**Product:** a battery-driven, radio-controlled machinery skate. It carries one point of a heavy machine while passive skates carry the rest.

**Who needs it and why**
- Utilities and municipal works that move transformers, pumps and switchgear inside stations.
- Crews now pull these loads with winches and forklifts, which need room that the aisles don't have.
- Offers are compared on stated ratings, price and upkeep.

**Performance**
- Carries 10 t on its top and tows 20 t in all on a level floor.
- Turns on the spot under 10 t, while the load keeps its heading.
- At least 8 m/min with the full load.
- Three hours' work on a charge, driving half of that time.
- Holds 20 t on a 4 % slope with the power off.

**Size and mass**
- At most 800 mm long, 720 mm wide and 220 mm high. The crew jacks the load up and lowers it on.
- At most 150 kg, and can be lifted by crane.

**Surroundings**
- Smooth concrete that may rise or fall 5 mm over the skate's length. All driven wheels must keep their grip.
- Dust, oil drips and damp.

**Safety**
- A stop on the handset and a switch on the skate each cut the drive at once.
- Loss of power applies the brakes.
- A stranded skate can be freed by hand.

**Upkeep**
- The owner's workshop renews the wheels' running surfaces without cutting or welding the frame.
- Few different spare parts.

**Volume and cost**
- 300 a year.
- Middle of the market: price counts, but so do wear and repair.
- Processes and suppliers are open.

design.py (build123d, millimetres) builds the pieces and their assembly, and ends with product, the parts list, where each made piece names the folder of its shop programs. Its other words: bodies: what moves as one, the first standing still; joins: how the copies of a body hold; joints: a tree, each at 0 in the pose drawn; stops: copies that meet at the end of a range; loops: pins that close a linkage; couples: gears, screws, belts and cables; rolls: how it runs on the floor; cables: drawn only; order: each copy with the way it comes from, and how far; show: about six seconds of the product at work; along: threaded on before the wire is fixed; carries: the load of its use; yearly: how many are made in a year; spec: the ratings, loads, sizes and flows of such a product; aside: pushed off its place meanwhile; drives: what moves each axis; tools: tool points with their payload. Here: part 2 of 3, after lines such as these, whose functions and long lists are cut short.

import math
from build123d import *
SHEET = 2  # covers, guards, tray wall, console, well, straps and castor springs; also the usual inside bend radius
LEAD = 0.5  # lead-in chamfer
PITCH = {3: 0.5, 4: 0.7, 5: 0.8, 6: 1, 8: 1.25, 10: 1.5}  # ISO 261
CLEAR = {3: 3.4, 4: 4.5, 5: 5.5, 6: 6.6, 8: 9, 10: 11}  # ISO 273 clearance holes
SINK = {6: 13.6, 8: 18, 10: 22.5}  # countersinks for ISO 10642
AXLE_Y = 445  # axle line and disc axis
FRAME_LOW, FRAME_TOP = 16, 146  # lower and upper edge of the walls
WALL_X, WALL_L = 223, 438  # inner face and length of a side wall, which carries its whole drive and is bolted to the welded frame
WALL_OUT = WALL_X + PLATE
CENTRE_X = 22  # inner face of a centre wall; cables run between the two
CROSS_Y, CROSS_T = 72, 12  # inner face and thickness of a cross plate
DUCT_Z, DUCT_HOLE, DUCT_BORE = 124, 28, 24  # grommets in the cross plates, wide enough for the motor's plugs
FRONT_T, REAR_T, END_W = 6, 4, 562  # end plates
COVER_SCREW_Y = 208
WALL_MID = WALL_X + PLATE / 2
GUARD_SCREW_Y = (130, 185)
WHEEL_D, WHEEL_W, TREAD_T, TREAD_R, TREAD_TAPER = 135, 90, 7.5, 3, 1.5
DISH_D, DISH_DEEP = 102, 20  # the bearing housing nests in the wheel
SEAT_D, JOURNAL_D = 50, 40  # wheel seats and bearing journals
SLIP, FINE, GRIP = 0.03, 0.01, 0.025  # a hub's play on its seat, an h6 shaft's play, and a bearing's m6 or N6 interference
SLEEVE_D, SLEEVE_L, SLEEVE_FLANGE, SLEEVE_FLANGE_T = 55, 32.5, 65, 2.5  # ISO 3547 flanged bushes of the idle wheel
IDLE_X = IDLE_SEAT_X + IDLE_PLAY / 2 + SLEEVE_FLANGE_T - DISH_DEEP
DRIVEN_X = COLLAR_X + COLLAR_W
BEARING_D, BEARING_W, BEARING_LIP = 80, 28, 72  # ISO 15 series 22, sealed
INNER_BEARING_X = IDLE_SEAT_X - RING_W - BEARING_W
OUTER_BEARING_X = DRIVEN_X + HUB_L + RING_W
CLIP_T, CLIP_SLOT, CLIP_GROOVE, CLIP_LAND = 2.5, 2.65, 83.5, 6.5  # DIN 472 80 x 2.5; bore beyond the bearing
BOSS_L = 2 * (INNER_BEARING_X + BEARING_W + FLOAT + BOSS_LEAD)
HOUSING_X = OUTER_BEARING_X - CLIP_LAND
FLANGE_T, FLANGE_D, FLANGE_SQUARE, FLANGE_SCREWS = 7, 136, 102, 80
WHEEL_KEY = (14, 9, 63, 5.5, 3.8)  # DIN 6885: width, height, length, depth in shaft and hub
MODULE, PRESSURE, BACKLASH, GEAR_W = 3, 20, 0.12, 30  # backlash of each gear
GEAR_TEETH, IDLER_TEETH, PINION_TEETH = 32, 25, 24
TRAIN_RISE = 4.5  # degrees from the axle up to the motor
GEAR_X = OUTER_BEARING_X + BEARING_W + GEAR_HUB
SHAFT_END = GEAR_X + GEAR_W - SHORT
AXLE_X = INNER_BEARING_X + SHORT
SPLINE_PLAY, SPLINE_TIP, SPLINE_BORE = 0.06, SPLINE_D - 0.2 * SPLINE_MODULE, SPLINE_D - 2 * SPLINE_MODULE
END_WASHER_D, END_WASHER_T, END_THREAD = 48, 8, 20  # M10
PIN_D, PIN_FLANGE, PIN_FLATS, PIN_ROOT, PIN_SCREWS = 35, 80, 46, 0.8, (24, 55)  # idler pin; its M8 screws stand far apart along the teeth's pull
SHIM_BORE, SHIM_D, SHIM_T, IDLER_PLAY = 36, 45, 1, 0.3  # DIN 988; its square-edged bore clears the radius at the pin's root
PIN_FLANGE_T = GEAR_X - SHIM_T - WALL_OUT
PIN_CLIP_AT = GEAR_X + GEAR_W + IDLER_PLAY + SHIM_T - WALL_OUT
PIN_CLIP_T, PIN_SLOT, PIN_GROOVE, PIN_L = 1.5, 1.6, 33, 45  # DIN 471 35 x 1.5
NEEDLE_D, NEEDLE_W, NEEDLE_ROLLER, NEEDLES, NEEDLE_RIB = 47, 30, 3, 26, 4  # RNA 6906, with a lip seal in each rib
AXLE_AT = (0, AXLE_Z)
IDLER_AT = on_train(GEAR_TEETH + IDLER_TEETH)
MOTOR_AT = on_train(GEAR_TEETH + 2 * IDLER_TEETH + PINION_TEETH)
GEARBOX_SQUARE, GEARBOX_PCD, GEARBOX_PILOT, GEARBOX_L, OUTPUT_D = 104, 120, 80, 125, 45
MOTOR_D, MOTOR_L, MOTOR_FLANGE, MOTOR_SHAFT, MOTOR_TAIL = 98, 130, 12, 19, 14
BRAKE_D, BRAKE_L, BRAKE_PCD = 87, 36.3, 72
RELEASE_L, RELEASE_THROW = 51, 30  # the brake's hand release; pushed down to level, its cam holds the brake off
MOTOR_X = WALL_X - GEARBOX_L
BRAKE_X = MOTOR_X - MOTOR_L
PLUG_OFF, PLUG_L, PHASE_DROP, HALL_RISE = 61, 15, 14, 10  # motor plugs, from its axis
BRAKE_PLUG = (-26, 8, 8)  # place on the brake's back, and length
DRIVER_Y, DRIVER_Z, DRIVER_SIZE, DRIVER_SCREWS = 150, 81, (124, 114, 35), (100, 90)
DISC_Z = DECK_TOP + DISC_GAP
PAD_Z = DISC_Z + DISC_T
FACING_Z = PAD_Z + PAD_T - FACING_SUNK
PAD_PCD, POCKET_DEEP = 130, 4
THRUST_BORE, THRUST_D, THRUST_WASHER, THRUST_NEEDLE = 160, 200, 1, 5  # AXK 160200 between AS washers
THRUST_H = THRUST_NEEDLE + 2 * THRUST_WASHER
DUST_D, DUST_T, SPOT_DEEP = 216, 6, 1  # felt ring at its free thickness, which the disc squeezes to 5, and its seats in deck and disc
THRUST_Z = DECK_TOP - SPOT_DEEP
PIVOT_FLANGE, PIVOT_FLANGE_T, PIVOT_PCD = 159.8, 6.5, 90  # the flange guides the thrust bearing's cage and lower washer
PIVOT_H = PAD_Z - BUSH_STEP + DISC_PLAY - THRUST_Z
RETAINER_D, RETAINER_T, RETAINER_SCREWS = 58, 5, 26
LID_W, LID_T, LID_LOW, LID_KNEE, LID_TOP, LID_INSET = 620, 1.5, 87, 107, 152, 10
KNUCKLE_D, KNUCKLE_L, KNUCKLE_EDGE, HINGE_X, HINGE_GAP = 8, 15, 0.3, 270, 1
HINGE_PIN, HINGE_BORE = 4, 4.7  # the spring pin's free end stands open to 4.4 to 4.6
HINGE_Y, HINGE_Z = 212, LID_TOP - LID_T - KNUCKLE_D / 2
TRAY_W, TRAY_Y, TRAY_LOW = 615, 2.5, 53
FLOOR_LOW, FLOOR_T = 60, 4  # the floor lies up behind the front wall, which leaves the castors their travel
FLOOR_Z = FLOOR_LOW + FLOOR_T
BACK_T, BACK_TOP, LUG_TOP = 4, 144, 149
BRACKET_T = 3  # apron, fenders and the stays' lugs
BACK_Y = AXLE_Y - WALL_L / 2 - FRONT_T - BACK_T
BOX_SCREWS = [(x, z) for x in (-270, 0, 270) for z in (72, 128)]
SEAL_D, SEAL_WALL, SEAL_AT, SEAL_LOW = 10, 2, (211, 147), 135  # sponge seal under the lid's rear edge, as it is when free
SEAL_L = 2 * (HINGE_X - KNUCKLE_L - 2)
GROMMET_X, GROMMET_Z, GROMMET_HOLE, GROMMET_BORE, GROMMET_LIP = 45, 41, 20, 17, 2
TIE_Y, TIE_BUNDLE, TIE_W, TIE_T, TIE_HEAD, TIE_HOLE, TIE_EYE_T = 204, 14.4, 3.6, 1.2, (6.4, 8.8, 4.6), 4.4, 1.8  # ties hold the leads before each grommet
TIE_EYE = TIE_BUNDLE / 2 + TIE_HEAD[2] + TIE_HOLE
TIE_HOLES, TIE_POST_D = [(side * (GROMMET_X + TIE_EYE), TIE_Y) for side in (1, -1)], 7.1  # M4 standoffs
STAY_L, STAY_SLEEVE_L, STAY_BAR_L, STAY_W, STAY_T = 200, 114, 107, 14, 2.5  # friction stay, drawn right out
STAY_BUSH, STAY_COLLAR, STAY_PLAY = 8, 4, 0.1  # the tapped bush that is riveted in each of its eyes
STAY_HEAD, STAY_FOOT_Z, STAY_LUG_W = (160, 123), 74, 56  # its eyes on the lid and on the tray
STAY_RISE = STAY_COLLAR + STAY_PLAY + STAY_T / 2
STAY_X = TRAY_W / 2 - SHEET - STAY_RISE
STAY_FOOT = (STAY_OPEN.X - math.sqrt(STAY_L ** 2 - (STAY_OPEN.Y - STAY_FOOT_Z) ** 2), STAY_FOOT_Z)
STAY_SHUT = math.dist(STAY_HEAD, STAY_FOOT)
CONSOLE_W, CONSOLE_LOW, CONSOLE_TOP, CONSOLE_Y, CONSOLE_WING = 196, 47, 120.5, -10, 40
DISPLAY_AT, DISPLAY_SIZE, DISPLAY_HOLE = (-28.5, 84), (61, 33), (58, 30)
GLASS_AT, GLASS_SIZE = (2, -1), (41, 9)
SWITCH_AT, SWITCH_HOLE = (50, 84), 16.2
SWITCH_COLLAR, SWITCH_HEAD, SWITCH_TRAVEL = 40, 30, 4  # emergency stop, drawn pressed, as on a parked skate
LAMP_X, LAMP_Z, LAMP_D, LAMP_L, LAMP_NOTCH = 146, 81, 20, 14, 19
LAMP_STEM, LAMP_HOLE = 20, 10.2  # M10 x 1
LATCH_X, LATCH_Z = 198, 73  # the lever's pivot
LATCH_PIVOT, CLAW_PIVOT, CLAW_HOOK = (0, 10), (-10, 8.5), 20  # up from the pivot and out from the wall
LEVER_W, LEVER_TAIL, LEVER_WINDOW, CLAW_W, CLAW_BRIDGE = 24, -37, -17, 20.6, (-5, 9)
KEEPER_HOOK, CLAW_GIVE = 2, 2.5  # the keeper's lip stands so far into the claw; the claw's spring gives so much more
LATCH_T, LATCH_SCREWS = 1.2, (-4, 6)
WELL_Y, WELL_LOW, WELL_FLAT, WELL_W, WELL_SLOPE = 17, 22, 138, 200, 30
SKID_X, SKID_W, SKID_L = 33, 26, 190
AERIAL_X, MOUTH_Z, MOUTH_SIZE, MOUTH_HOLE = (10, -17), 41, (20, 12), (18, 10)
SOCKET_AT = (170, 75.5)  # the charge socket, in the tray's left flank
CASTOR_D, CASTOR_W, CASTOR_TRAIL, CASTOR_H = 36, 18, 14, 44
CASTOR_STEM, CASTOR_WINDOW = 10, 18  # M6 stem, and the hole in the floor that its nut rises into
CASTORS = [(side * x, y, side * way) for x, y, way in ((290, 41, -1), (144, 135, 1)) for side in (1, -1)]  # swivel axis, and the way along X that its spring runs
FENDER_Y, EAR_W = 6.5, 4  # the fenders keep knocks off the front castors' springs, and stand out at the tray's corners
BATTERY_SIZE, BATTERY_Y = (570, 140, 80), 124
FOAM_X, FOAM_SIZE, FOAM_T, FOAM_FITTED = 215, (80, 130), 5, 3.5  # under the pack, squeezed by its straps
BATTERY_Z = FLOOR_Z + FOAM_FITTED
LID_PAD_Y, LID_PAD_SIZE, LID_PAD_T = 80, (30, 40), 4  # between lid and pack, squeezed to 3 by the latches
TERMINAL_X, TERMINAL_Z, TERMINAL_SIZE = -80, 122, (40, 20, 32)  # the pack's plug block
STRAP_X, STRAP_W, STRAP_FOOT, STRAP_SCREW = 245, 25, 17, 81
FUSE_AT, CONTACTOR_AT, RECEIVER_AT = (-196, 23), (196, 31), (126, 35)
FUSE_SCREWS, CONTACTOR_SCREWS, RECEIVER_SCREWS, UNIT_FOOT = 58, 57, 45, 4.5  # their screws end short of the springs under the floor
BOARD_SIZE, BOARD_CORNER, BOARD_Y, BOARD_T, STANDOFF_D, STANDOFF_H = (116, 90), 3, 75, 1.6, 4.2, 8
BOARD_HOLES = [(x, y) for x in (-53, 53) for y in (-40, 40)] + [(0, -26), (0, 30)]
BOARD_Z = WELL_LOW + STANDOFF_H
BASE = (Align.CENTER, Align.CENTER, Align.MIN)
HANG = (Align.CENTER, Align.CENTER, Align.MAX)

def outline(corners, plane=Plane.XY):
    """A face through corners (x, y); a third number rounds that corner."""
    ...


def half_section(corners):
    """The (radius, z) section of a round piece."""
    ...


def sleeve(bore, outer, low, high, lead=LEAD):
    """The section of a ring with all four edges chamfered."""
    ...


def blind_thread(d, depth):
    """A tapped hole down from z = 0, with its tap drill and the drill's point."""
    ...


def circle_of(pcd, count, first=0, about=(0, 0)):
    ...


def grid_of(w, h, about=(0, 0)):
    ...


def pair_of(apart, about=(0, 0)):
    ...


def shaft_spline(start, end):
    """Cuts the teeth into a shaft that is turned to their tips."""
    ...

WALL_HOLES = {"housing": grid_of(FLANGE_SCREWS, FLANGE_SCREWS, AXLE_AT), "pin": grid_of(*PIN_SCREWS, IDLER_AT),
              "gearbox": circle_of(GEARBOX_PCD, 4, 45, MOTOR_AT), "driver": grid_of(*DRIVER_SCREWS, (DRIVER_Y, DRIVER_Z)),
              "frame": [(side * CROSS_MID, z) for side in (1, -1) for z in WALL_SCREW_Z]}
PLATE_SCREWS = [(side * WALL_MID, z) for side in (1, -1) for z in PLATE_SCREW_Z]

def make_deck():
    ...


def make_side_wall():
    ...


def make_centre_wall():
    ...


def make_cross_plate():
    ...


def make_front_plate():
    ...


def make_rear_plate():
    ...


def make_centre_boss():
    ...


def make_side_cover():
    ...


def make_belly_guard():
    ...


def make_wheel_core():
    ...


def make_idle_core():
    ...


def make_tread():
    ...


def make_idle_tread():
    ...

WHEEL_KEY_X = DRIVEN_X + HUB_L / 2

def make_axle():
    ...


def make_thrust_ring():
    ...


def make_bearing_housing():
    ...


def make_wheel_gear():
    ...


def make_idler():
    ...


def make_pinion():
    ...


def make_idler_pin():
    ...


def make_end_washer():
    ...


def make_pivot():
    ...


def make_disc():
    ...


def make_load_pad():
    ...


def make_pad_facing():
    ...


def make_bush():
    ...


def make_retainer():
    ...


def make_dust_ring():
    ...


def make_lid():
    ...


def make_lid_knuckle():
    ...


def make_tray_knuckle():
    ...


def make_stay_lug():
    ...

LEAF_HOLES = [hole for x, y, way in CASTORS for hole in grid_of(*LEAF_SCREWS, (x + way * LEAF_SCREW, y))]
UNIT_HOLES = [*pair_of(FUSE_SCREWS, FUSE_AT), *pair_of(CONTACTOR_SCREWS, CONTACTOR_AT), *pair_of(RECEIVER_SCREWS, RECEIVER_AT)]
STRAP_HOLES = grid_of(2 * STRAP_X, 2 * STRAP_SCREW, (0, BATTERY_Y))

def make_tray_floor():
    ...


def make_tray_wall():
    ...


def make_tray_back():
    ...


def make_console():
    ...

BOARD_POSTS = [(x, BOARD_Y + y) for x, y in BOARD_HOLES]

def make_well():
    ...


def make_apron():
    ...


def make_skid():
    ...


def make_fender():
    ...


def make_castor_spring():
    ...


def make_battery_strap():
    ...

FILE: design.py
def foam_pad(size, t):
    """A self-adhesive pad at its free thickness."""
    with BuildPart() as pad:
        with BuildSketch():
            RectangleRounded(*size, 5)
        extrude(amount=t)
    return pad.part


def make_battery_pad():
    return foam_pad(FOAM_SIZE, FOAM_T)


def make_lid_pad():
    return foam_pad(LID_PAD_SIZE, LID_PAD_T)


def make_control_board():
    with BuildPart() as board:
        with BuildSketch():
            RectangleRounded(*BOARD_SIZE, BOARD_CORNER)
            with Locations(*BOARD_HOLES):
                Circle(3.2 / 2, mode=Mode.SUBTRACT)
        extrude(amount=BOARD_T)
    return board.part


# ---- Standard parts
HEX_KEY = {3: (2.5, 2), 4: (3, 2.5), 5: (4, 3), 6: (5, 4), 8: (6, 5), 10: (8, 6)}  # sockets of cap screws and of low heads


def shank(d, length):
    return [(0, -length), (0.4 * d, -length), (d / 2, 0.1 * d - length)]


def hex_socket(across, top, deep):
    with BuildSketch(Plane.XY.offset(top)) as socket:
        RegularPolygon(across / 2, 6, major_radius=False)
    extrude(socket.sketch, amount=-deep, mode=Mode.SUBTRACT)


def make_cap_screw(d, length):
    head = {4: 7, 5: 8.5, 6: 10, 8: 13}[d] / 2  # ISO 4762
    with BuildPart() as screw:
        revolve(half_section([*shank(d, length), (d / 2, 0), (head, 0), (head, 0.9 * d), (head - 0.1 * d, d), (0, d)]), Axis.Z)
        hex_socket(HEX_KEY[d][0], d, 0.55 * d)
    return screw.part


def make_button_screw(d, length):
    head, high = 0.95 * d, 0.55 * d  # ISO 7380
    with BuildPart() as screw:
        with BuildSketch(Plane.XZ):
            with BuildLine():
                Polyline((0.4 * d, high), (0, high), *shank(d, length), (d / 2, 0), (head, 0), (head, 0.15 * high))
                RadiusArc((head, 0.15 * high), (0.4 * d, high), -1.1 * d)
            make_face()
        revolve(axis=Axis.Z)
        hex_socket(HEX_KEY[d][1], high, 0.35 * d)
    return screw.part


def make_sunk_screw(d, length):
    head = 1.12 * d  # ISO 10642
    with BuildPart() as screw:
        revolve(half_section([*shank(d, length), (d / 2, d / 2 - head), (head, 0), (0, 0)]), Axis.Z)
        hex_socket(HEX_KEY[d][1], 0, 0.44 * d)
    return screw.part


def make_nut(d, across, high):
    with BuildPart() as nut:
        with BuildSketch():
            RegularPolygon(across / 2, 6, major_radius=False)
            Circle(d / 2, mode=Mode.SUBTRACT)
        extrude(amount=high)
    return nut.part


def make_lock_nut(d, across, high, over_all):
    hexagon = make_nut(d, across, high)
    with BuildPart() as nut:  # with its nylon insert
        add(hexagon)
        Cylinder(0.45 * across, over_all, align=BASE)
        Hole(d / 2)
    return nut.part


def make_washer(bore, d, t):
    with BuildPart() as washer:
        Cylinder(d / 2, t, align=BASE)
        Hole(bore / 2)
    return washer.part


def make_key(key):
    width, high, length = key[:3]
    with BuildPart() as bar:
        with BuildSketch():
            SlotOverall(length, width)
        extrude(amount=high)
    return bar.part


def make_bore_circlip():
    r = CLIP_GROOVE / 2
    with BuildPart() as clip:
        with BuildSketch():
            with Locations((0, 3.25 - r)):
                Rectangle(22, 10.5)
            Circle(r, mode=Mode.INTERSECT)
            add(Face(Wire.make_circle(r), [Wire.make_circle(r - 5.6, Plane((0, -1.4, 0)))]))
            Rectangle(10, r + 1, align=(Align.CENTER, Align.MAX), mode=Mode.SUBTRACT)
            with Locations(*pair_of(16, (0, 6.4 - r))):
                Circle(1.5, mode=Mode.SUBTRACT)
        extrude(amount=CLIP_T)
    return clip.part


def make_shaft_circlip():
    r = PIN_GROOVE / 2
    with BuildPart() as clip:
        with BuildSketch():
            with Locations((0, 0.8)):
                Circle(r + 3.1)
            with Locations((0, -r - 1)):
                RectangleRounded(15, 9, 1)
            Circle(r, mode=Mode.SUBTRACT)
            Rectangle(5, 2 * r, align=(Align.CENTER, Align.MAX), mode=Mode.SUBTRACT)
            with Locations(*pair_of(10, (0, -r - 2.6))):
                Circle(1.25, mode=Mode.SUBTRACT)
        extrude(amount=PIN_CLIP_T)
    return clip.part


def make_spring_pin():
    with BuildPart() as pin:
        revolve(half_section(sleeve(2.4, HINGE_PIN, 0, 2 * KNUCKLE_L, 0.25)), Axis.Z)
        Box(HINGE_PIN, 0.6, 2 * KNUCKLE_L, align=(Align.MIN, Align.CENTER, Align.MIN), mode=Mode.SUBTRACT)
    return pin.part


def make_grommet(hole, bore, panel):
    r, neck, rim, end = bore / 2, hole / 2 - 0.1, hole / 2 + GROMMET_LIP, -panel - 5
    with BuildPart() as grommet:  # four barbed fingers behind a flange
        revolve(half_section([(r, GROMMET_LIP, 1), (rim, GROMMET_LIP, 0.8), (rim, 0), (neck, 0), (neck, -panel), (neck + 0.5, -panel), (neck - 0.4, end), (r, end, 0.5)]), Axis.Z)
        for turn in (0, 90):
            Box(2 * rim, 1.5, -2 * end, rotation=(0, 0, turn), align=HANG, mode=Mode.SUBTRACT)
    return grommet.part


def make_cable_tie():
    r, (head_l, _, head_h) = TIE_BUNDLE / 2, TIE_HEAD
    with BuildPart() as tie:  # the bundle runs along Y
        with Locations((-r - TIE_T / 2, 0, -r - head_h / 2)):
            Box(*TIE_HEAD)
            fillet(tie.edges().filter_by(Axis.Z), head_l / 5)
        with BuildSketch(Plane.XZ):
            Circle(r + TIE_T)
            Rectangle(r + TIE_T, r + TIE_T, align=Align.MAX)
            Circle(r, mode=Mode.SUBTRACT)
            Rectangle(r, r, align=Align.MAX, mode=Mode.SUBTRACT)
        extrude(amount=TIE_W / 2, both=True)
        with BuildSketch(Plane((-r - (TIE_T + head_l) / 2, 0, -TIE_EYE), (0, 1, 0), (1, 0, 0))):  # screw eye
            Circle(TIE_HOLE)
            Rectangle(1.4 * TIE_HOLE, TIE_HOLE + 1, align=(Align.CENTER, Align.MIN))
            Circle(TIE_HOLE / 2, mode=Mode.SUBTRACT)
        extrude(amount=TIE_EYE_T)
    return tie.part


def make_lid_seal():
    y, z = SEAL_AT
    with BuildPart() as seal:  # a hollow bulb on a self-adhesive tail
        with BuildSketch(Plane.YZ):
            with Locations((y, z)):
                Circle(SEAL_D / 2)
            with Locations((BACK_Y, SEAL_LOW)):
                Rectangle(SEAL_WALL, z - SEAL_LOW, align=(Align.MAX, Align.MIN))
            with Locations((y, z)):
                Circle(SEAL_D / 2 - SEAL_WALL, mode=Mode.SUBTRACT)
        extrude(amount=SEAL_L / 2, both=True)
    return seal.part


# ---- Bought bearings
def make_wheel_bush():
    bore, r, rim, end = SEAT_D / 2, SLEEVE_D / 2, SLEEVE_FLANGE / 2, SLEEVE_L - SLEEVE_FLANGE_T
    with BuildPart() as bush:  # its flange lies under z = 0
        revolve(half_section([(bore, -SLEEVE_FLANGE_T, 3), (rim, -SLEEVE_FLANGE_T), (rim, 0), (r, 0, 0.5), (r, end - 1.5), (r - LEAD, end), (bore, end)]), Axis.Z)
    return bush.part


def make_bearing_outer_ring():
    with BuildPart() as ring:
        revolve(half_section([(35.5, 0), (BEARING_D / 2, 0, 1.1), (BEARING_D / 2, BEARING_W, 1.1), (35.5, BEARING_W), (35.5, BEARING_W - 0.6), (24.1, BEARING_W - 0.6), (24.1, BEARING_W - 2),
                              (34.2, BEARING_W - 2), (36.4, BEARING_W / 2, 30), (34.2, 2), (24.1, 2), (24.1, 0.6), (35.5, 0.6)]), Axis.Z)  # with both seals
    return ring.part


def make_bearing_inner_ring():
    with BuildPart() as ring:
        revolve(half_section([(JOURNAL_D / 2, 0, 1.1), (24, 0), (24, 2.5), (26.2, BEARING_W / 2), (24, BEARING_W - 2.5), (24, BEARING_W), (JOURNAL_D / 2, BEARING_W, 1.1)]), Axis.Z)
        with PolarLocations(30, 14):
            with Locations(*[Location((0, 0, BEARING_W / 2 + row * 5.9), (0, -row * 10, 0)) for row in (1, -1)]):
                Cylinder(5.2, 9)
    return ring.part


def make_needle_cup():
    with BuildPart() as cup:
        Cylinder(NEEDLE_D / 2, NEEDLE_W, align=BASE)
        fillet(cup.edges().filter_by(GeomType.CIRCLE), LEAD)
        with Locations((0, 0, NEEDLE_W / 2)):
            Cylinder(PIN_D / 2 + NEEDLE_ROLLER, NEEDLE_W - 2 * NEEDLE_RIB, mode=Mode.SUBTRACT)
        Hole(PIN_D / 2 + 0.1)  # the seals' lips
    return cup.part


def make_needles():
    middle, room = (PIN_D + NEEDLE_ROLLER) / 2, NEEDLE_W - 2 * NEEDLE_RIB
    with BuildPart() as needles:
        with Locations((0, 0, NEEDLE_W / 2)):
            Cylinder(middle + 0.25 * NEEDLE_ROLLER, room - 0.2)  # the cage
            Cylinder(middle - 0.2 * NEEDLE_ROLLER, room, mode=Mode.SUBTRACT)
            with PolarLocations(middle, NEEDLES):
                Cylinder(NEEDLE_ROLLER / 2 - 0.01, room - 0.4 * NEEDLE_ROLLER - 0.6)
    return needles.part


def make_thrust_cage():
    with BuildPart() as cage:
        Cylinder(THRUST_D / 2, THRUST_NEEDLE / 2)
        Hole(THRUST_BORE / 2)
        with PolarLocations((THRUST_BORE + THRUST_D) / 4, 60):
            Cylinder(THRUST_NEEDLE / 2, 16, rotation=(0, 90, 0))
    return cage.part


# ---- Bought gearmotor, with Z toward its output
GEARBOX_HOLES = circle_of(GEARBOX_PCD, 4, 45)
BRAKE_HOLES = circle_of(BRAKE_PCD, 3, 90)
FLANGE_THREAD, BRAKE_THREAD = 16, 11


def make_gearbox_case():
    with BuildPart() as case:
        for top, thick in ((0, 24), (20 - GEARBOX_L, 20)):
            with BuildSketch(Plane.XY.offset(top)):
                RectangleRounded(GEARBOX_SQUARE, GEARBOX_SQUARE, 10)
            extrude(amount=-thick)
        Cylinder(GEARBOX_SQUARE / 2 - 2, GEARBOX_L, align=HANG)
        Cylinder((GEARBOX_PILOT - SLIP) / 2, 16, align=BASE)
        chamfer(case.edges().group_by(Axis.Z)[-1], 1)
        revolve(half_section([(0, 16), (OUTPUT_D / 2 + 0.1, 16), (OUTPUT_D / 2 + 0.1, 10), (31, 10), (31, -22), (42, -22), (42, -92), (17.1, -92), (17.1, -104), (30, -104), (30, 4 - GEARBOX_L),
                              (GEARBOX_PILOT / 2, 4 - GEARBOX_L), (GEARBOX_PILOT / 2, -GEARBOX_L), (0, -GEARBOX_L)]), Axis.Z, mode=Mode.SUBTRACT)
        for z, align in ((0, HANG), (-GEARBOX_L, BASE)):
            with Locations(*[(x, y, z) for x, y in GEARBOX_HOLES]):
                Cylinder(8 / 2, FLANGE_THREAD, align=align, mode=Mode.SUBTRACT)
    return case.part


def make_gearbox_output():
    end, shoulder, tip, r = SHAFT_END - WALL_X, GEAR_X - WALL_X, SPLINE_TIP / 2, OUTPUT_D / 2
    with BuildPart() as output:  # shaft, its bearings and the planet carriers as one
        revolve(half_section([(0, end), (tip - 1, end), (tip, end - 1), (tip, shoulder), (r, shoulder), (r, 9.9), (30.9, 9.9), (30.9, -22.1), (41, -22.1), (41, -90), (8, -90), (8, -66), (0, -66)]), Axis.Z)
        shaft_spline(shoulder, end)
        with Locations((0, 0, end)):
            add(blind_thread(10, END_THREAD), mode=Mode.SUBTRACT)
    return output.part


def make_gearbox_input():
    with BuildPart() as sun:  # sun shaft with its keyed sleeve
        revolve(half_section([(0, -67), (7.5, -67), (7.5, -90.5), (20, -90.5), (20, -91.9), (17, -91.9), (17, -104.1), (20, -104.1), (20, -120), (MOTOR_SHAFT / 2, -120), (MOTOR_SHAFT / 2, -94), (0, -94)]), Axis.Z)
        with Locations((0, 0, -120)):
            Box(MOTOR_SHAFT / 2 + 2.8, 6, 26, align=(Align.MIN, Align.CENTER, Align.MIN), mode=Mode.SUBTRACT)
    return sun.part


def make_motor_housing():
    with BuildPart() as housing:
        with BuildSketch():
            RectangleRounded(GEARBOX_SQUARE, GEARBOX_SQUARE, 10)
            with Locations(*GEARBOX_HOLES):
                Circle(CLEAR[8] / 2, mode=Mode.SUBTRACT)
        extrude(amount=-MOTOR_FLANGE)
        Cylinder((GEARBOX_PILOT - SLIP) / 2, 3, align=BASE)
        Cylinder(MOTOR_D / 2, MOTOR_L, align=HANG)
        with BuildSketch(Plane.XY.offset(-MOTOR_L)):  # terminal box
            with Locations((0, PLUG_OFF - 4)):
                RectangleRounded(50, 32, 4)
        extrude(amount=45)
        for x, d in ((PHASE_DROP, 18), (-HALL_RISE, 12)):  # keyed plugs for phases and Hall sensors
            with Locations((x, PLUG_OFF, -MOTOR_L)):
                Cylinder(d / 2, PLUG_L, align=HANG)
        revolve(half_section([(0, 3), (10.05, 3), (10.05, -14), (45, -14), (45, 16 - MOTOR_L), (10.05, 16 - MOTOR_L), (10.05, -MOTOR_L), (0, -MOTOR_L)]), Axis.Z, mode=Mode.SUBTRACT)
        with Locations(*[(x, y, -MOTOR_L) for x, y in BRAKE_HOLES]):
            Cylinder(4 / 2, BRAKE_THREAD, align=BASE, mode=Mode.SUBTRACT)
    return housing.part


def make_motor_stator():
    with BuildPart() as stator:  # laminations between two winding heads
        revolve(half_section([(26, -32), (29, -32), (29, -17, 5), (42, -17, 5), (42, -32), (45, -32), (45, -92), (42, -92), (42, -107, 5), (29, -107, 5), (29, -92), (26, -92)]), Axis.Z)
    return stator.part


def make_motor_rotor():
    shaft, tail = MOTOR_SHAFT / 2, MOTOR_TAIL / 2
    with BuildPart() as rotor:
        revolve(half_section([(0, 29), (shaft, 29), (shaft, 3), (10, 3), (10, -14.1), (13, -14.1), (13, -32), (25.3, -32), (25.3, -92), (13, -92), (13, 16.1 - MOTOR_L), (10, 16.1 - MOTOR_L),
                              (10, 1 - MOTOR_L), (tail, 1 - MOTOR_L), (tail, -MOTOR_L - 20), (0, -MOTOR_L - 20)]), Axis.Z)
        for reach, width, low, length in ((shaft + 2.5, 6, 7, 20), (tail + 2, 5, -MOTOR_L - 17, 16)):  # its two keys
            with Locations((0, 0, low)):
                Box(reach, width, length, align=(Align.MIN, Align.CENTER, Align.MIN))
    return rotor.part


def make_brake_body():
    with BuildPart() as body:  # magnet, armature plate and three sleeves
        revolve(half_section([(12.5, -6.1), (BRAKE_D / 2 - 0.5, -6.1), (BRAKE_D / 2 - 0.5, -11), (BRAKE_D / 2, -11), (BRAKE_D / 2, 1 - BRAKE_L), (BRAKE_D / 2 - 1, -BRAKE_L), (12.5, -BRAKE_L)]), Axis.Z)
        with Locations(*BRAKE_HOLES):
            Cylinder(4, 7, align=HANG)
            Hole(4.3 / 2)
        with Locations((*BRAKE_PLUG[:2], -BRAKE_L)):
            Box(8, 12, BRAKE_PLUG[2], align=HANG)
    return body.part


def make_brake_lever():
    with BuildPart() as lever:  # on the brake's back; a cam inside draws the armature off
        with BuildSketch():
            Circle(17)
            Rectangle(RELEASE_L, 12, align=(Align.MIN, Align.CENTER))
            with Locations((RELEASE_L, 0)):
                Circle(6)
        extrude(amount=-3)
        Cylinder(12.45, 10, align=BASE)
        with Locations((RELEASE_L, 0)):
            Cylinder(5, 20, align=HANG)
        fillet(lever.edges().group_by(Axis.Z)[0], 2)
    return lever.part


def make_brake_disc():
    with BuildPart() as disc:
        Cylinder(31, 6, align=HANG)
        Cylinder(12, 18, align=HANG)
        Hole(MOTOR_TAIL / 2)
        Box(MOTOR_TAIL / 2 + 2.3, 5, 18, align=(Align.MIN, Align.CENTER, Align.MAX), mode=Mode.SUBTRACT)
    return disc.part


# ---- Bought electrics
DRIVER_PLUGS = {"minus": (242, 35, 10), "plus": (242, 47, 10), "signal": (262, 66, 12), "right phases": (347, 66, 18), "right hall": (347, 90, 12),
                "left phases": (330, 126, 18), "left hall": (308, 130, 12)}  # Y, Z and diameter in the product
DRIVER_THREAD, DRIVER_PLUG_L = 8, 12


def make_motor_driver():
    w, h, t = DRIVER_SIZE
    with BuildPart() as driver:
        with BuildSketch():
            RectangleRounded(w, h, 4)
        extrude(amount=t)
        fillet(driver.edges().group_by(Axis.Z)[-1], 1.5)
        for y, z, d in DRIVER_PLUGS.values():
            with Locations((y - AXLE_Y + DRIVER_Y, z - DRIVER_Z, t - 2)):
                Cylinder(d / 2, DRIVER_PLUG_L + 2, align=BASE)
        with Locations(*grid_of(*DRIVER_SCREWS)):
            Cylinder(5 / 2, DRIVER_THREAD, align=BASE, mode=Mode.SUBTRACT)
    return driver.part


def make_battery():
    w, deep, high = BATTERY_SIZE
    with BuildPart() as pack:
        Box(w, deep, high, align=BASE)
        fillet(pack.edges(), 5)
        with Locations(*[(side * STRAP_X, 0, high) for side in (1, -1)]):
            Box(STRAP_W + 1, deep, SHEET, align=HANG, mode=Mode.SUBTRACT)  # the straps lie in these grooves
        fillet(pack.edges().filter_by(Axis.X).filter_by(lambda e: abs(e.length - STRAP_W - 1) < 0.01), 2)
        with Locations((TERMINAL_X, -deep / 2, TERMINAL_Z - BATTERY_Z)):
            Box(*TERMINAL_SIZE, align=(Align.CENTER, Align.MAX, Align.CENTER))
    return pack.part


def flanged_unit(size, screws):
    """A plastic case on a foot with two screw holes."""
    with BuildPart() as unit:
        with BuildSketch():
            RectangleRounded(screws + 9, min(size[1], 20), 4)
            with Locations(*pair_of(screws)):
                Circle(CLEAR[4] / 2, mode=Mode.SUBTRACT)
        extrude(amount=UNIT_FOOT)
        with BuildSketch():
            RectangleRounded(*size[:2], 3)
        extrude(amount=size[2])
        fillet(unit.edges().group_by(Axis.Z)[-1], 1.5)
    return unit.part


FUSE_SIZE, CONTACTOR_SIZE, RECEIVER_SIZE = (46, 26, 28), (44, 38, 75), (35, 32, 11)
STUD_L, STUD_APART, CONTACT_Z = 8, 24, 128
FUSE_TOP, RECEIVER_FACE = FLOOR_Z + FUSE_SIZE[2] + STUD_L, RECEIVER_AT[0] - RECEIVER_SIZE[0] / 2


def make_fuse():
    body = flanged_unit(FUSE_SIZE, FUSE_SCREWS)
    with BuildPart() as fuse:
        add(body)
        with Locations(*[(x, y, FUSE_SIZE[2]) for x, y in pair_of(STUD_APART)]):
            Cylinder(6, STUD_L, align=BASE)  # studs under their boots
    return fuse.part


def make_contactor():
    body = flanged_unit(CONTACTOR_SIZE, CONTACTOR_SCREWS)
    with BuildPart() as contactor:
        add(body)
        with Locations(*[Location((-CONTACTOR_SIZE[0] / 2, side * STUD_APART / 2, CONTACT_Z - FLOOR_Z), (0, -90, 0)) for side in (1, -1)]):
            Cylinder(5.5, 2 * STUD_L)
    return contactor.part


def make_receiver():
    body = flanged_unit(RECEIVER_SIZE, RECEIVER_SCREWS)
    with BuildPart() as receiver:  # it stands on its rim, clear of a spring's screw
        add(body)
        Box(RECEIVER_SIZE[0] - 4, RECEIVER_SIZE[1] - 4, 1, align=BASE, mode=Mode.SUBTRACT)
    return receiver.part

def snap_in(bezel, hole, panel, deep):
    """A case that is pushed through a panel from the front: a bezel, a body and two barbed arms."""
    w, h = hole[0] - 0.3, hole[1] - 0.3
    with BuildPart() as case:
        with BuildSketch():
            RectangleRounded(*bezel, 1.5)
        extrude(amount=2)
        fillet(case.edges().group_by(Axis.Z)[-1], 0.6)
        with BuildSketch():
            RectangleRounded(w - 5, h, 1)
        extrude(amount=-deep)
        for side in (1, -1):
            arm = [(w / 2 - 1, 0), (w / 2, 0), (w / 2, -panel), (w / 2 + 0.55, -panel), (w / 2, -panel - 3), (w / 2 - 1, -panel - 3)]
            extrude(outline([(side * x, z) for x, z in arm], Plane.XZ), amount=h / 4, both=True)
    return case.part


DISPLAY_DEEP, MOUTH_DEEP = 11, 11


def make_display():
    body = snap_in(DISPLAY_SIZE, DISPLAY_HOLE, SHEET, DISPLAY_DEEP)
    with BuildPart() as display:
        add(body)
        with Locations((*GLASS_AT, 2)):
            Box(*GLASS_SIZE, 1.5, align=HANG, mode=Mode.SUBTRACT)
    return display.part


def make_display_glass():
    with BuildPart() as glass:
        with Locations((*GLASS_AT, 0.5)):
            Box(*GLASS_SIZE, 1.1, align=BASE)
    return glass.part


def make_aerial():
    return snap_in(MOUTH_SIZE, MOUTH_HOLE, BRACKET_T, MOUTH_DEEP)


def make_charge_socket():
    return snap_in(MOUTH_SIZE, MOUTH_HOLE, SHEET, MOUTH_DEEP)  # shut by its dust cap


def make_switch_body():
    r = SWITCH_COLLAR / 2
    with BuildPart() as body:
        revolve(half_section([(0, -8.1), (6.1, -8.1), (6.1, 2), (r - 0.8, 2), (r, 1.2), (r, 0), (8, 0), (8, -15), (7, -15), (7, -26), (0, -26)]), Axis.Z)
        with Locations(*[(x, 0, -26) for x in (-4, 0, 4)]):
            Box(0.5, 2.8, 7, align=HANG)
    return body.part


def make_switch_button():
    r = SWITCH_HEAD / 2
    with BuildPart() as button:  # mushroom head on its stem
        revolve(half_section([(0, -8), (6, -8), (6, 3), (r, 3, 1), (r, 13, 4), (0, 13)]), Axis.Z)
    return button.part


def make_lamp_barrel():
    r = LAMP_D / 2
    with BuildPart() as barrel:
        revolve(half_section([(0, -LAMP_STEM), (5, -LAMP_STEM), (5, 0), (r, 0), (r, LAMP_L - 3), (0, LAMP_L - 3)]), Axis.Z)
    return barrel.part


def make_lamp_reflector():
    r = LAMP_D / 2
    with BuildPart() as reflector:
        revolve(half_section([(0, LAMP_L - 3), (r, LAMP_L - 3), (r, LAMP_L, 1), (r - 2.5, LAMP_L), (r - 2.5, LAMP_L - 1), (6.5, LAMP_L - 1), (5, LAMP_L - 2.3),
                              (4.2, LAMP_L - 1.4), (3.2, LAMP_L - 2.5), (2, LAMP_L - 2.5), (2, LAMP_L - 1.5), (0, LAMP_L - 1.5)]), Axis.Z)
    return reflector.part


def make_lamp_lens():
    r = LAMP_D / 2 - 2.5
    with BuildPart() as lens:
        with BuildSketch(Plane.XZ):
            with BuildLine():
                Polyline((0, LAMP_L + 1.5), (0, LAMP_L - 1), (r, LAMP_L - 1), (r, LAMP_L))
                TangentArc((0, LAMP_L + 1.5), (r, LAMP_L), tangent=(1, 0))
            make_face()
        revolve(axis=Axis.Z)
    return lens.part


# ---- Bought castor; its seat lies on z = 0 and the wheel trails to -Y
CASTOR_AXLE = (0, -CASTOR_TRAIL, CASTOR_D / 2 - CASTOR_H)


def make_castor_stem():
    with BuildPart() as stem:  # thread, upper race and king pin
        revolve(half_section([(0, CASTOR_STEM), (2.4, CASTOR_STEM), (3, CASTOR_STEM - 0.6), (3, 0), (11, 0), (15, -1.6, 2), (15.5, -3.4), (3, -3.4), (3, -7.6), (5, -7.6), (4, -8.8), (0, -8.8)]), Axis.Z)
    return stem.part


def make_castor_fork():
    inner = CASTOR_W + 3
    with BuildPart() as fork:
        with BuildSketch(Plane.XZ):
            with Locations((0, -5.5 - CASTOR_H)):
                RectangleRounded(inner + 4, 2 * CASTOR_H, 3.5)
                RectangleRounded(inner, 2 * CASTOR_H - 4, 1.5, mode=Mode.SUBTRACT)
        extrude(amount=CASTOR_D, both=True)
        y, z = CASTOR_AXLE[1:]
        extrude(outline([(-16, -5.5), (15, -5.5), (15, -10, 3), (y + 2, z - 9, 5), (y - 6.5, z - 3, 4)], Plane.YZ), amount=CASTOR_D, both=True, mode=Mode.INTERSECT)
        revolve(half_section([(0, -3.5), (15, -3.5), (16, -5.5), (0, -5.5)]), Axis.Z)  # lower race
        Cylinder(3.05, 10, align=HANG, mode=Mode.SUBTRACT)
        with Locations(Location(CASTOR_AXLE, (0, 90, 0))):
            Cylinder(2.5, inner + 4)
            with Locations((0, 0, inner / 2 + 3), (0, 0, -inner / 2 - 3)):
                Cylinder(4, 2)  # rivet heads
    return fork.part


def make_castor_wheel():
    r, w = CASTOR_D / 2, CASTOR_W / 2
    with BuildPart() as wheel:
        half = [(2.55, w + 1.4), (6, w + 1.4), (6, w - 1), (r - 6, w - 1), (r - 6, w), (r, w, 3.5)]
        revolve(half_section([*half, *[(c[0], -c[1], *c[2:]) for c in half[::-1]]]), Axis.Z)
    return wheel.part


# ---- Bought toggle latch; X points up to the keeper and Z out of the wall
LEVER_TOP, BRIDGE_TOP, KEEPER_TOP = 11.5, 16.6, 6


def make_latch_base():
    half, stop, ear = LEVER_W / 2 - LATCH_T - 0.2, LEVER_WINDOW - 3, LATCH_PIVOT[1] + 3.5
    with BuildPart() as base:  # the lever lies on the tab at its lower end, past centre
        extrude(outline([(stop, 0), (11, 0), (11, 3), (3.5, 3), (3.5, ear, 3.4), (-3.5, ear, 3.4), (-3.5, 3), (stop + LATCH_T, 3), (stop + LATCH_T, LEVER_TOP - LATCH_T), (stop, LEVER_TOP - LATCH_T)],
                        Plane.XZ), amount=half, both=True)
        with Locations((0, 0, 3)):
            Box(10, 2 * (half - LATCH_T), 20, align=BASE, mode=Mode.SUBTRACT)
        with Locations(*[(x, 0) for x in LATCH_SCREWS]):
            Cylinder(3 / 2, 3, align=BASE, mode=Mode.SUBTRACT)
        with Locations(Location((LATCH_PIVOT[0], 0, LATCH_PIVOT[1]), (90, 0, 0))):
            Cylinder(1.5, LEVER_W)
    return base.part


def make_latch_lever():
    web, ear = LEVER_TOP - LATCH_T, LATCH_PIVOT[1] + 3.5
    with BuildPart() as lever:
        extrude(outline([(4, ear, 3.5), (4, 5, 4), (LEVER_WINDOW, 5, 4), (LEVER_WINDOW - 7, web - 1), (LEVER_TAIL, web - 1, 0.8), (LEVER_TAIL, LEVER_TOP, 0.8), (-5, LEVER_TOP), (-3, ear, 2)],
                        Plane.XZ), amount=LEVER_W / 2, both=True)
        extrude(outline([(6, 16), (6, 0), (-40, 0), (-40, web), (LEVER_WINDOW, web), (LEVER_WINDOW, 16)], Plane.XZ), amount=LEVER_W / 2 - LATCH_T, both=True, mode=Mode.SUBTRACT)
        with BuildSketch(Plane.XZ):
            with Locations(LATCH_PIVOT):
                Circle(1.55)
            with Locations((CLAW_PIVOT[0] + CLAW_GIVE / 2, CLAW_PIVOT[1])):
                SlotCenterToCenter(CLAW_GIVE, 3.1)  # the claw's pin is sprung toward the tail
        extrude(amount=LEVER_W, both=True, mode=Mode.SUBTRACT)
    return lever.part


def make_latch_claw():
    (x, z), (low, high), t = CLAW_PIVOT, CLAW_BRIDGE, LATCH_T
    inner, top, face = LEVER_W / 2 + 0.2, CLAW_HOOK + KEEPER_HOOK + 0.3, TRAY_Y + KEEPER_TOP + 0.3
    with BuildPart() as claw:
        extrude(outline([(x - 4, z - 3.5, 3), (x + 5, z - 3.5, 3), (4, z, 3), (4, BRIDGE_TOP), (low, BRIDGE_TOP, 0.5), (x - 4, z + 2, 3)], Plane.XZ), amount=inner + t, both=True)
        with Locations((0, 0, BRIDGE_TOP - t)):
            Box(40, 2 * inner, 20, align=HANG, mode=Mode.SUBTRACT)
        with Locations((low, 0, 0)):
            Box(20, 2 * inner, 20, align=(Align.MAX, Align.CENTER, Align.MIN), mode=Mode.SUBTRACT)
        extrude(outline([(low, BRIDGE_TOP - t), (high - 0.5, BRIDGE_TOP - t, 0.8), (CLAW_HOOK - 5, face, 2), (top, face, 0.5), (top, 5 + t, 0.5), (CLAW_HOOK, 5 + t), (CLAW_HOOK, 5),
                         (top + t, 5, 1.7), (top + t, face + t, 1.7), (CLAW_HOOK - 4.5, face + t, 0.8), (high, BRIDGE_TOP, 2), (low, BRIDGE_TOP, 0.5)], Plane.XZ), amount=CLAW_W / 2, both=True)
        with Locations(Location((x, 0, z), (90, 0, 0))):
            Cylinder(1.5, 2 * inner)
        with Locations(*[Location((at[0], side * (inner + t), at[1]), (-90 * side, 0, 0)) for at in (CLAW_PIVOT, (0.5, 12)) for side in (1, -1)]):
            Cone(2.5, 1.8, t, align=BASE)  # rivet heads
    return claw.part


def make_latch_keeper():
    foot, lip = CLAW_HOOK - 3, CLAW_HOOK + KEEPER_HOOK
    with BuildPart() as keeper:  # its back lies on the lid
        extrude(outline([(foot, 0), (CLAW_HOOK + 11, 0), (CLAW_HOOK + 11, LATCH_T), (CLAW_HOOK, LATCH_T), (CLAW_HOOK, KEEPER_TOP - LATCH_T), (lip, KEEPER_TOP - LATCH_T, 0.5),
                         (lip, KEEPER_TOP, 0.5), (foot, KEEPER_TOP, 1.5)], Plane.XZ), amount=11, both=True)
        fillet(keeper.edges().filter_by(Axis.Z).group_by(Axis.X)[-1], 3)
    return keeper.part


# ---- Bought friction stay; X runs from the eye of sleeve or bar toward the other's eye and Z along its bushes
STAY_BAR_W, STAY_STOP_D, STAY_STOP_AT = 10, 4, STAY_BAR_L - 5  # the bar's rivet, from its eye, ends the travel in the sleeve's slot


def stay_eye(length, width):
    """A flat tongue along X, with an eye at the origin."""
    with BuildSketch() as tongue:
        Circle(STAY_W / 2)
        Rectangle(length, width, align=(Align.MIN, Align.CENTER))
        Circle(STAY_BUSH / 2 + STAY_PLAY / 2, mode=Mode.SUBTRACT)
    extrude(tongue.sketch, amount=STAY_T / 2, both=True)


def make_stay_sleeve():
    start, along = 10, (Align.MIN, Align.CENTER, Align.CENTER)
    with BuildPart() as sleeve:
        with BuildSketch(Plane.YZ.offset(start)):
            RectangleRounded(STAY_W, 2 * STAY_T, 1.5)
        extrude(amount=STAY_SLEEVE_L - start)
        stay_eye(start, STAY_BAR_W)
        with Locations((start + 3, 0)):
            Box(STAY_SLEEVE_L, STAY_BAR_W + STAY_PLAY, STAY_T + STAY_PLAY, align=along, mode=Mode.SUBTRACT)
        with BuildSketch():
            with Locations((STAY_L - STAY_STOP_AT + STAY_STOP_D / 2, 0)):
                SlotOverall(STAY_L - STAY_SHUT + 2 * STAY_STOP_D, STAY_STOP_D + STAY_PLAY, align=(Align.MAX, Align.CENTER))
        extrude(amount=STAY_T, both=True, mode=Mode.SUBTRACT)
    return sleeve.part


def make_stay_bar():
    with BuildPart() as bar:
        stay_eye(STAY_BAR_L, STAY_BAR_W)
        with Locations((STAY_STOP_AT, 0)):
            Cylinder(STAY_STOP_D / 2, 2 * STAY_T)
    return bar.part


def make_stay_bush():
    r, top = STAY_BUSH / 2, 2 * STAY_RISE - STAY_COLLAR
    with BuildPart() as bush:
        revolve(half_section([(5 / 2, 0), (r + 2, 0), (r + 2, STAY_COLLAR), (r, STAY_COLLAR), (r, top), (r + 1.5, top), (r + 1, STAY_BUSH), (5 / 2, STAY_BUSH)]), Axis.Z)
    return bush.part


# ---- Places. The left drive is the right one turned half round the disc's axis.
MIDDLE = Pos(0, AXLE_Y, 0)
SIDES = [MIDDLE, MIDDLE * Rot(0, 0, 180)]
FLIP = Rot(180, 0, 0)
TRAIN_WAY = 270 - TRAIN_RISE  # from gear to gear, in their own plane
IDLER_TURN = TRAIN_WAY + 180 + (GEAR_TEETH * TRAIN_WAY - 180) / IDLER_TEETH
PINION_TURN = TRAIN_WAY + 180 + (IDLER_TEETH * (TRAIN_WAY - IDLER_TURN) - 180) / PINION_TEETH


def both(*places):
    return [side * place for side in SIDES for place in places]


def across(x, at=AXLE_AT, turn=0):
    """A round piece with its Z along the axle, at (y, z)."""
    return Pos(x, *at) * Rot(0, 90, 0) * Rot(0, 0, turn)


def keyed(d, key):
    return Pos(d / 2 - key[3], 0, 0) * Plane((0, 0, 0), x_dir=(0, 0, 1), z_dir=(1, 0, 0)).location


def facing(x, y, z):
    """A piece with its Z toward the front."""
    return Pos(x, y, z) * Plane.XZ.location


def latch_at(x, y=TRAY_Y):
    return Plane((x, y, LATCH_Z), x_dir=(0, 0, 1), z_dir=(0, -1, 0)).location


def on_stay(hand, x, at):
    """A piece at one eye of a stay, with its Z outward."""
    return Pos(hand * x, *at) * Rot(0, 90 * hand, 0)


def stay_from(hand, start, end):
    return Plane((hand * STAY_X, *start), x_dir=(0, end[0] - start[0], end[1] - start[1]), z_dir=(hand, 0, 0)).location


def sunk(d):
    """A countersunk head lies this far under the face."""
    return SINK[d] / 2 - 1.12 * d


HANDS = (1, -1)
IDLE_WHEEL, DRIVEN_WHEEL = across(IDLE_X), across(DRIVEN_X + WHEEL_W) * FLIP
BEARINGS = both(across(INNER_BEARING_X), across(OUTER_BEARING_X))
SHAFT_ENDS = both(across(INNER_BEARING_X) * FLIP, across(GEAR_X + GEAR_W), across(GEAR_X + GEAR_W, MOTOR_AT))
HINGES = [Pos(side * HINGE_X, HINGE_Y, HINGE_Z) * Rot(0, 90 * side, 0) for side in HANDS]
STAY_BUSHES = [place for hand in HANDS for place in (on_stay(hand, STAY_X + STAY_RISE, STAY_FOOT) * FLIP, on_stay(hand, STAY_X - STAY_RISE, STAY_HEAD))]
SWIVELS = [Pos(x, y, CASTOR_H) for x, y, _ in CASTORS]
LAMPS = [facing(side * LAMP_X, TRAY_Y, LAMP_Z) for side in HANDS]
LATCHES = [latch_at(side * LATCH_X) for side in HANDS]
SWITCH = facing(SWITCH_AT[0], CONSOLE_Y, SWITCH_AT[1])
DISPLAY = facing(DISPLAY_AT[0], CONSOLE_Y, DISPLAY_AT[1])


def copies(part, places):
    return [place * part for place in places]


if __name__ == "__main__":
    assembly = Compound(children=[
        MIDDLE * Pos(0, 0, FRAME_TOP) * make_deck(),  # Deck-1
        *copies(make_side_wall(), both(Plane.YZ.offset(WALL_X).location)),  # Side wall
        *copies(make_centre_wall(), both(Plane.YZ.offset(CENTRE_X).location)),  # Centre wall
        *copies(make_cross_plate(), both(facing(0, -CROSS_Y, 0))),  # Cross plate
        MIDDLE * facing(0, -WALL_L / 2, 0) * make_front_plate(),  # Front plate-1
        SIDES[1] * facing(0, -WALL_L / 2, 0) * make_rear_plate(),  # Rear plate-1
        MIDDLE * across(-BOSS_L / 2) * make_centre_boss(),  # Centre boss-1
        *copies(make_grommet(DUCT_HOLE, DUCT_BORE, CROSS_T), both(facing(0, -CROSS_Y - CROSS_T, DUCT_Z))),  # Duct grommet
        *copies(make_cap_screw(8, 25), both(*[across(WALL_OUT, at) for at in WALL_HOLES["frame"]])),  # Wall screw
        *copies(make_button_screw(5, 12), [side * facing(x, -WALL_L / 2 - t, z) for side, t in zip(SIDES, (FRONT_T, REAR_T)) for x, z in PLATE_SCREWS]),  # Plate screw
        *copies(make_side_cover(), SIDES),  # Side cover
        *copies(make_button_screw(5, 10), both(*[Pos(WALL_MID, side * COVER_SCREW_Y, FRAME_TOP + SHEET) for side in HANDS])),  # Cover screw
        *copies(make_belly_guard(), both(Pos(0, 0, FRAME_LOW - SHEET))),  # Belly guard
        *copies(make_button_screw(5, 10), both(*[Pos(side * WALL_MID, -y, FRAME_LOW - SHEET) * FLIP for side in HANDS for y in GUARD_SCREW_Y])),  # Guard screw
        *copies(make_wheel_core(), both(DRIVEN_WHEEL)),  # Wheel core
        *copies(make_idle_core(), both(IDLE_WHEEL)),  # Idle core
        *copies(make_wheel_bush(), both(IDLE_WHEEL * Pos(0, 0, DISH_DEEP), IDLE_WHEEL * Pos(0, 0, WHEEL_W) * FLIP)),  # Wheel bush
        *copies(make_tread(), both(DRIVEN_WHEEL)),  # Tread
        *copies(make_idle_tread(), both(IDLE_WHEEL)),  # Idle tread
        *copies(make_axle(), both(across(AXLE_X))),  # Axle
        *copies(make_key(WHEEL_KEY), both(across(WHEEL_KEY_X) * keyed(SEAT_D, WHEEL_KEY))),  # Wheel key
        *copies(make_thrust_ring(), both(across(INNER_BEARING_X + BEARING_W), across(OUTER_BEARING_X) * FLIP)),  # Thrust ring
        *copies(make_bearing_outer_ring(), BEARINGS),  # Bearing outer ring
        *copies(make_bearing_inner_ring(), BEARINGS),  # Bearing inner ring
        *copies(make_bore_circlip(), both(across(OUTER_BEARING_X - CLIP_T))),  # Bearing circlip
        *copies(make_bearing_housing(), both(across(HOUSING_X))),  # Bearing housing
        *copies(make_sunk_screw(8, 16), both(*[across(WALL_OUT + FLANGE_T - sunk(8), at) for at in WALL_HOLES["housing"]])),  # Housing screw
        *copies(make_wheel_gear(), both(across(GEAR_X))),  # Wheel gear
        *copies(make_idler(), both(across(GEAR_X, IDLER_AT, IDLER_TURN))),  # Idler
        *copies(make_pinion(), both(across(GEAR_X, MOTOR_AT, PINION_TURN))),  # Pinion
        *copies(make_end_washer(), SHAFT_ENDS),  # End washer
        *copies(make_sunk_screw(10, 25), [end * Pos(0, 0, END_WASHER_T - sunk(10)) for end in SHAFT_ENDS]),  # End screw
        *copies(make_idler_pin(), both(across(WALL_OUT, IDLER_AT))),  # Idler pin
        *copies(make_sunk_screw(8, 16), both(*[across(WALL_OUT + PIN_FLANGE_T - sunk(8), at) for at in WALL_HOLES["pin"]])),  # Pin screw
        *copies(make_washer(SHIM_BORE + 0.1, SHIM_D, SHIM_T), both(across(GEAR_X - SHIM_T, IDLER_AT), across(GEAR_X + GEAR_W + IDLER_PLAY, IDLER_AT))),  # Idler shim
        *copies(make_shaft_circlip(), both(across(WALL_OUT + PIN_CLIP_AT, IDLER_AT))),  # Idler circlip
        *copies(make_needle_cup(), both(across(GEAR_X, IDLER_AT))),  # Needle cup
        *copies(make_needles(), both(across(GEAR_X, IDLER_AT))),  # Needles
        *copies(make_gearbox_case(), both(across(WALL_X, MOTOR_AT))),  # Gearbox case
        *copies(make_gearbox_output(), both(across(WALL_X, MOTOR_AT, PINION_TURN))),  # Gearbox output
        *copies(make_gearbox_input(), both(across(WALL_X, MOTOR_AT))),  # Gearbox input
        *copies(make_cap_screw(8, 25), both(*[across(WALL_OUT, at) for at in WALL_HOLES["gearbox"]])),  # Gearbox screw
        *copies(make_motor_housing(), both(across(MOTOR_X, MOTOR_AT))),  # Motor housing
        *copies(make_motor_stator(), both(across(MOTOR_X, MOTOR_AT))),  # Motor stator
        *copies(make_motor_rotor(), both(across(MOTOR_X, MOTOR_AT))),  # Motor rotor
        *copies(make_cap_screw(8, 25), both(*[across(MOTOR_X - MOTOR_FLANGE, at) * FLIP for at in WALL_HOLES["gearbox"]])),  # Motor screw
        *copies(make_brake_body(), both(across(BRAKE_X, MOTOR_AT))),  # Brake body
        *copies(make_brake_disc(), both(across(BRAKE_X, MOTOR_AT))),  # Brake disc
        *copies(make_brake_lever(), both(across(BRAKE_X - BRAKE_L, MOTOR_AT, 270 - RELEASE_THROW))),  # Brake lever
        *copies(make_cap_screw(4, 45), both(*[across(BRAKE_X - BRAKE_L, MOTOR_AT) * Pos(*at) * FLIP for at in BRAKE_HOLES])),  # Brake screw
        Plane.YZ.offset(-WALL_X).location * Pos(AXLE_Y - DRIVER_Y, DRIVER_Z) * make_motor_driver(),  # Motor driver-1
        *copies(make_cap_screw(5, 16), [SIDES[1] * across(WALL_OUT, at) for at in WALL_HOLES["driver"]]),  # Driver screw
        MIDDLE * Pos(0, 0, THRUST_Z) * make_pivot(),  # Pivot-1
        *copies(make_sunk_screw(6, 16), [MIDDLE * Pos(x, y, THRUST_Z + PIVOT_FLANGE_T - sunk(6)) for x, y in circle_of(PIVOT_PCD, 4)]),  # Pivot screw
        *copies(make_washer(THRUST_BORE, THRUST_D, THRUST_WASHER), [MIDDLE * Pos(0, 0, THRUST_Z + up) for up in (0, THRUST_H - THRUST_WASHER)]),  # Thrust washer
        MIDDLE * Pos(0, 0, THRUST_Z + THRUST_H / 2) * make_thrust_cage(),  # Thrust cage-1
        MIDDLE * Pos(0, 0, DISC_Z + SPOT_DEEP - DUST_T) * make_dust_ring(),  # Dust ring-1
        MIDDLE * Pos(0, 0, DISC_Z) * make_disc(),  # Disc-1
        MIDDLE * Pos(0, 0, PAD_Z) * make_bush(),  # Bush-1
        MIDDLE * Pos(0, 0, THRUST_Z + PIVOT_H) * make_retainer(),  # Retainer-1
        *copies(make_sunk_screw(8, 16), [MIDDLE * Pos(x, y, THRUST_Z + PIVOT_H + RETAINER_T - sunk(8)) for x, y in pair_of(RETAINER_SCREWS)]),  # Retainer screw
        MIDDLE * Pos(0, 0, PAD_Z) * make_load_pad(),  # Load pad-1
        *copies(make_sunk_screw(8, 25), [MIDDLE * Pos(x, y, FACING_Z - sunk(8)) for x, y in circle_of(PAD_PCD, 4, 45)]),  # Pad screw
        MIDDLE * Pos(0, 0, FACING_Z) * make_pad_facing(),  # Pad facing-1
        Pos(0, 0, FLOOR_LOW) * make_tray_floor(),  # Tray floor-1
        make_tray_wall(),  # Tray wall-1
        facing(0, BACK_Y + BACK_T, 0) * make_tray_back(),  # Tray back-1
        Pos(0, CONSOLE_Y, 0) * make_console(),  # Console-1
        make_well(),  # Well-1
        facing(0, WELL_Y, 0) * make_apron(),  # Apron-1
        *copies(make_skid(), [Pos(side * SKID_X, WELL_Y + SKID_L / 2, WELL_LOW - SHEET) for side in HANDS]),  # Skid
        *copies(make_fender(), [Pos(0, FENDER_Y + BRACKET_T / 2, 0) * Rot(0, 0, 90 - 90 * side) * facing(0, BRACKET_T / 2, 0) for side in HANDS]),  # Fender
        *copies(make_tray_knuckle(), [hinge * Pos(0, 0, HINGE_GAP) for hinge in HINGES]),  # Tray knuckle
        *copies(make_cap_screw(6, 10), [facing(x, BACK_Y, z) for x, z in BOX_SCREWS]),  # Box screw
        *copies(make_grommet(GROMMET_HOLE, GROMMET_BORE, BACK_T), [facing(side * GROMMET_X, BACK_Y, GROMMET_Z) for side in HANDS]),  # Grommet
        *copies(make_washer(4, TIE_POST_D, STANDOFF_H), [Pos(x, y, WELL_LOW) for x, y in TIE_HOLES]),  # Tie post
        *copies(make_cable_tie(), [Pos(side * GROMMET_X, TIE_Y, GROMMET_Z) * Rot(0, 0, 90 - 90 * side) * Rot(0, -90, 0) for side in HANDS]),  # Cable tie
        *copies(make_button_screw(4, 8), [Pos(x, y, WELL_LOW + STANDOFF_H + TIE_EYE_T) for x, y in TIE_HOLES]),  # Tie screw
        make_lid_seal(),  # Lid seal-1
        make_lid(),  # Lid-1
        *copies(make_lid_knuckle(), [hinge * Pos(0, 0, -KNUCKLE_L) for hinge in HINGES]),  # Lid knuckle
        *copies(make_spring_pin(), [hinge * Pos(0, 0, HINGE_GAP - KNUCKLE_L) for hinge in HINGES]),  # Hinge pin
        *copies(make_stay_lug(), [Plane.YZ.offset(side * (STAY_X - STAY_RISE - BRACKET_T / 2) - BRACKET_T / 2).location * Pos(*STAY_HEAD) for side in HANDS]),  # Stay lug
        *copies(make_stay_sleeve(), [stay_from(side, STAY_FOOT, STAY_HEAD) for side in HANDS]),  # Stay sleeve
        *copies(make_stay_bar(), [stay_from(side, STAY_HEAD, STAY_FOOT) for side in HANDS]),  # Stay bar
        *copies(make_stay_bush(), STAY_BUSHES),  # Stay bush
        *copies(make_button_screw(5, 8), [bush * Pos(0, 0, -t) * FLIP for bush, t in zip(STAY_BUSHES, 2 * [SHEET, BRACKET_T])]),  # Stay screw
        *copies(make_lid_pad(), [Pos(side * LATCH_X, LID_PAD_Y, (LID_TOP - LID_T + BATTERY_Z + BATTERY_SIZE[2] - LID_PAD_T) / 2) for side in HANDS]),  # Lid pad
        *copies(make_latch_base(), LATCHES),  # Latch base
        *copies(make_latch_lever(), LATCHES),  # Latch lever
        *copies(make_latch_claw(), LATCHES),  # Latch claw
        *copies(make_button_screw(3, 5), [latch * Pos(up, 0, -SHEET) * FLIP for latch in LATCHES for up in LATCH_SCREWS]),  # Latch screw
        *copies(make_latch_keeper(), [latch_at(side * LATCH_X, 0) for side in HANDS]),  # Latch keeper
        *copies(make_castor_spring(), [Pos(x, y, CASTOR_H) * Rot(0, 0, 90 - 90 * way) for x, y, way in CASTORS]),  # Castor spring
        *copies(make_button_screw(5, 6), [Pos(x, y, FLOOR_LOW - SHEET) * FLIP for x, y in LEAF_HOLES]),  # Spring screw
        *copies(make_castor_stem(), SWIVELS),  # Castor stem
        *copies(make_castor_fork(), SWIVELS),  # Castor fork
        *copies(make_castor_wheel(), [swivel * Location(CASTOR_AXLE, (0, 90, 0)) for swivel in SWIVELS]),  # Castor wheel
        *copies(make_lock_nut(6, 10, 5.2, 7), [swivel * Pos(0, 0, SHEET) for swivel in SWIVELS]),  # Castor nut
        *copies(make_lamp_barrel(), LAMPS),  # Lamp barrel
        *copies(make_lamp_reflector(), LAMPS),  # Lamp reflector
        *copies(make_lamp_lens(), LAMPS),  # Lamp lens
        *copies(make_nut(10, 14, 3), [lamp * Pos(0, 0, -SHEET) * FLIP for lamp in LAMPS]),  # Lamp nut
        DISPLAY * make_display(),  # Charge display-1
        DISPLAY * make_display_glass(),  # Display glass-1
        SWITCH * make_switch_body(),  # Power switch-1
        SWITCH * make_switch_button(),  # Switch button-1
        SWITCH * Pos(0, 0, -SHEET) * FLIP * make_nut(16, 18, 3),  # Switch nut-1
        Plane((-TRAY_W / 2, *SOCKET_AT), x_dir=(0, -1, 0), z_dir=(-1, 0, 0)).location * make_charge_socket(),  # Charge socket-1
        *copies(make_aerial(), [facing(x, WELL_Y - BRACKET_T, MOUTH_Z) for x in AERIAL_X]),  # Aerial
        *copies(make_washer(3, STANDOFF_D, STANDOFF_H), [Pos(x, y, WELL_LOW) for x, y in BOARD_POSTS]),  # Standoff
        Pos(0, BOARD_Y, BOARD_Z) * make_control_board(),  # Control board-1
        *copies(make_button_screw(3, 6), [Pos(x, y, BOARD_Z + BOARD_T) for x, y in BOARD_POSTS]),  # Board screw
        Pos(*FUSE_AT, FLOOR_Z) * make_fuse(),  # Main fuse-1
        Pos(*CONTACTOR_AT, FLOOR_Z) * make_contactor(),  # Contactor-1
        Pos(*RECEIVER_AT, FLOOR_Z) * make_receiver(),  # Radio receiver-1
        *copies(make_button_screw(4, 8), [Pos(x, y, FLOOR_Z + UNIT_FOOT) for x, y in UNIT_HOLES]),  # Unit screw
        *copies(make_battery_pad(), [Pos(side * FOAM_X, BATTERY_Y, FLOOR_Z) for side in HANDS]),  # Battery pad
        Pos(0, BATTERY_Y, BATTERY_Z) * make_battery(),  # Battery-1
        *copies(make_battery_strap(), [Pos(side * STRAP_X, BATTERY_Y, FLOOR_Z) for side in HANDS]),  # Battery strap
        *copies(make_button_screw(4, 6), [Pos(x, y, FLOOR_Z + SHEET) for x, y in STRAP_HOLES]),  # Strap screw
    ])


# ---- Product
def named(piece, *numbers):
    return [f"{piece}-{n}" for n in numbers]


def run(piece, count, side=0):
    """The copies of one side: the first count, or the next."""
    return named(piece, *range(side * count + 1, (side + 1) * count + 1))


def made(name, material, finish):
    return {name: {"folder": name.lower().replace(" ", "_"), "material": material, "finish": finish}}


def bought(what, material, finish, grams, **more):
    return {"bought": what, "material": material, "finish": finish, "grams": grams, **more}


def threads(d, places, start, end, male=False, pitch=None):
    return [{"male": male, "d": d, "pitch": pitch or PITCH[d], "from": [x, y, start], "to": [x, y, end]} for x, y in places]
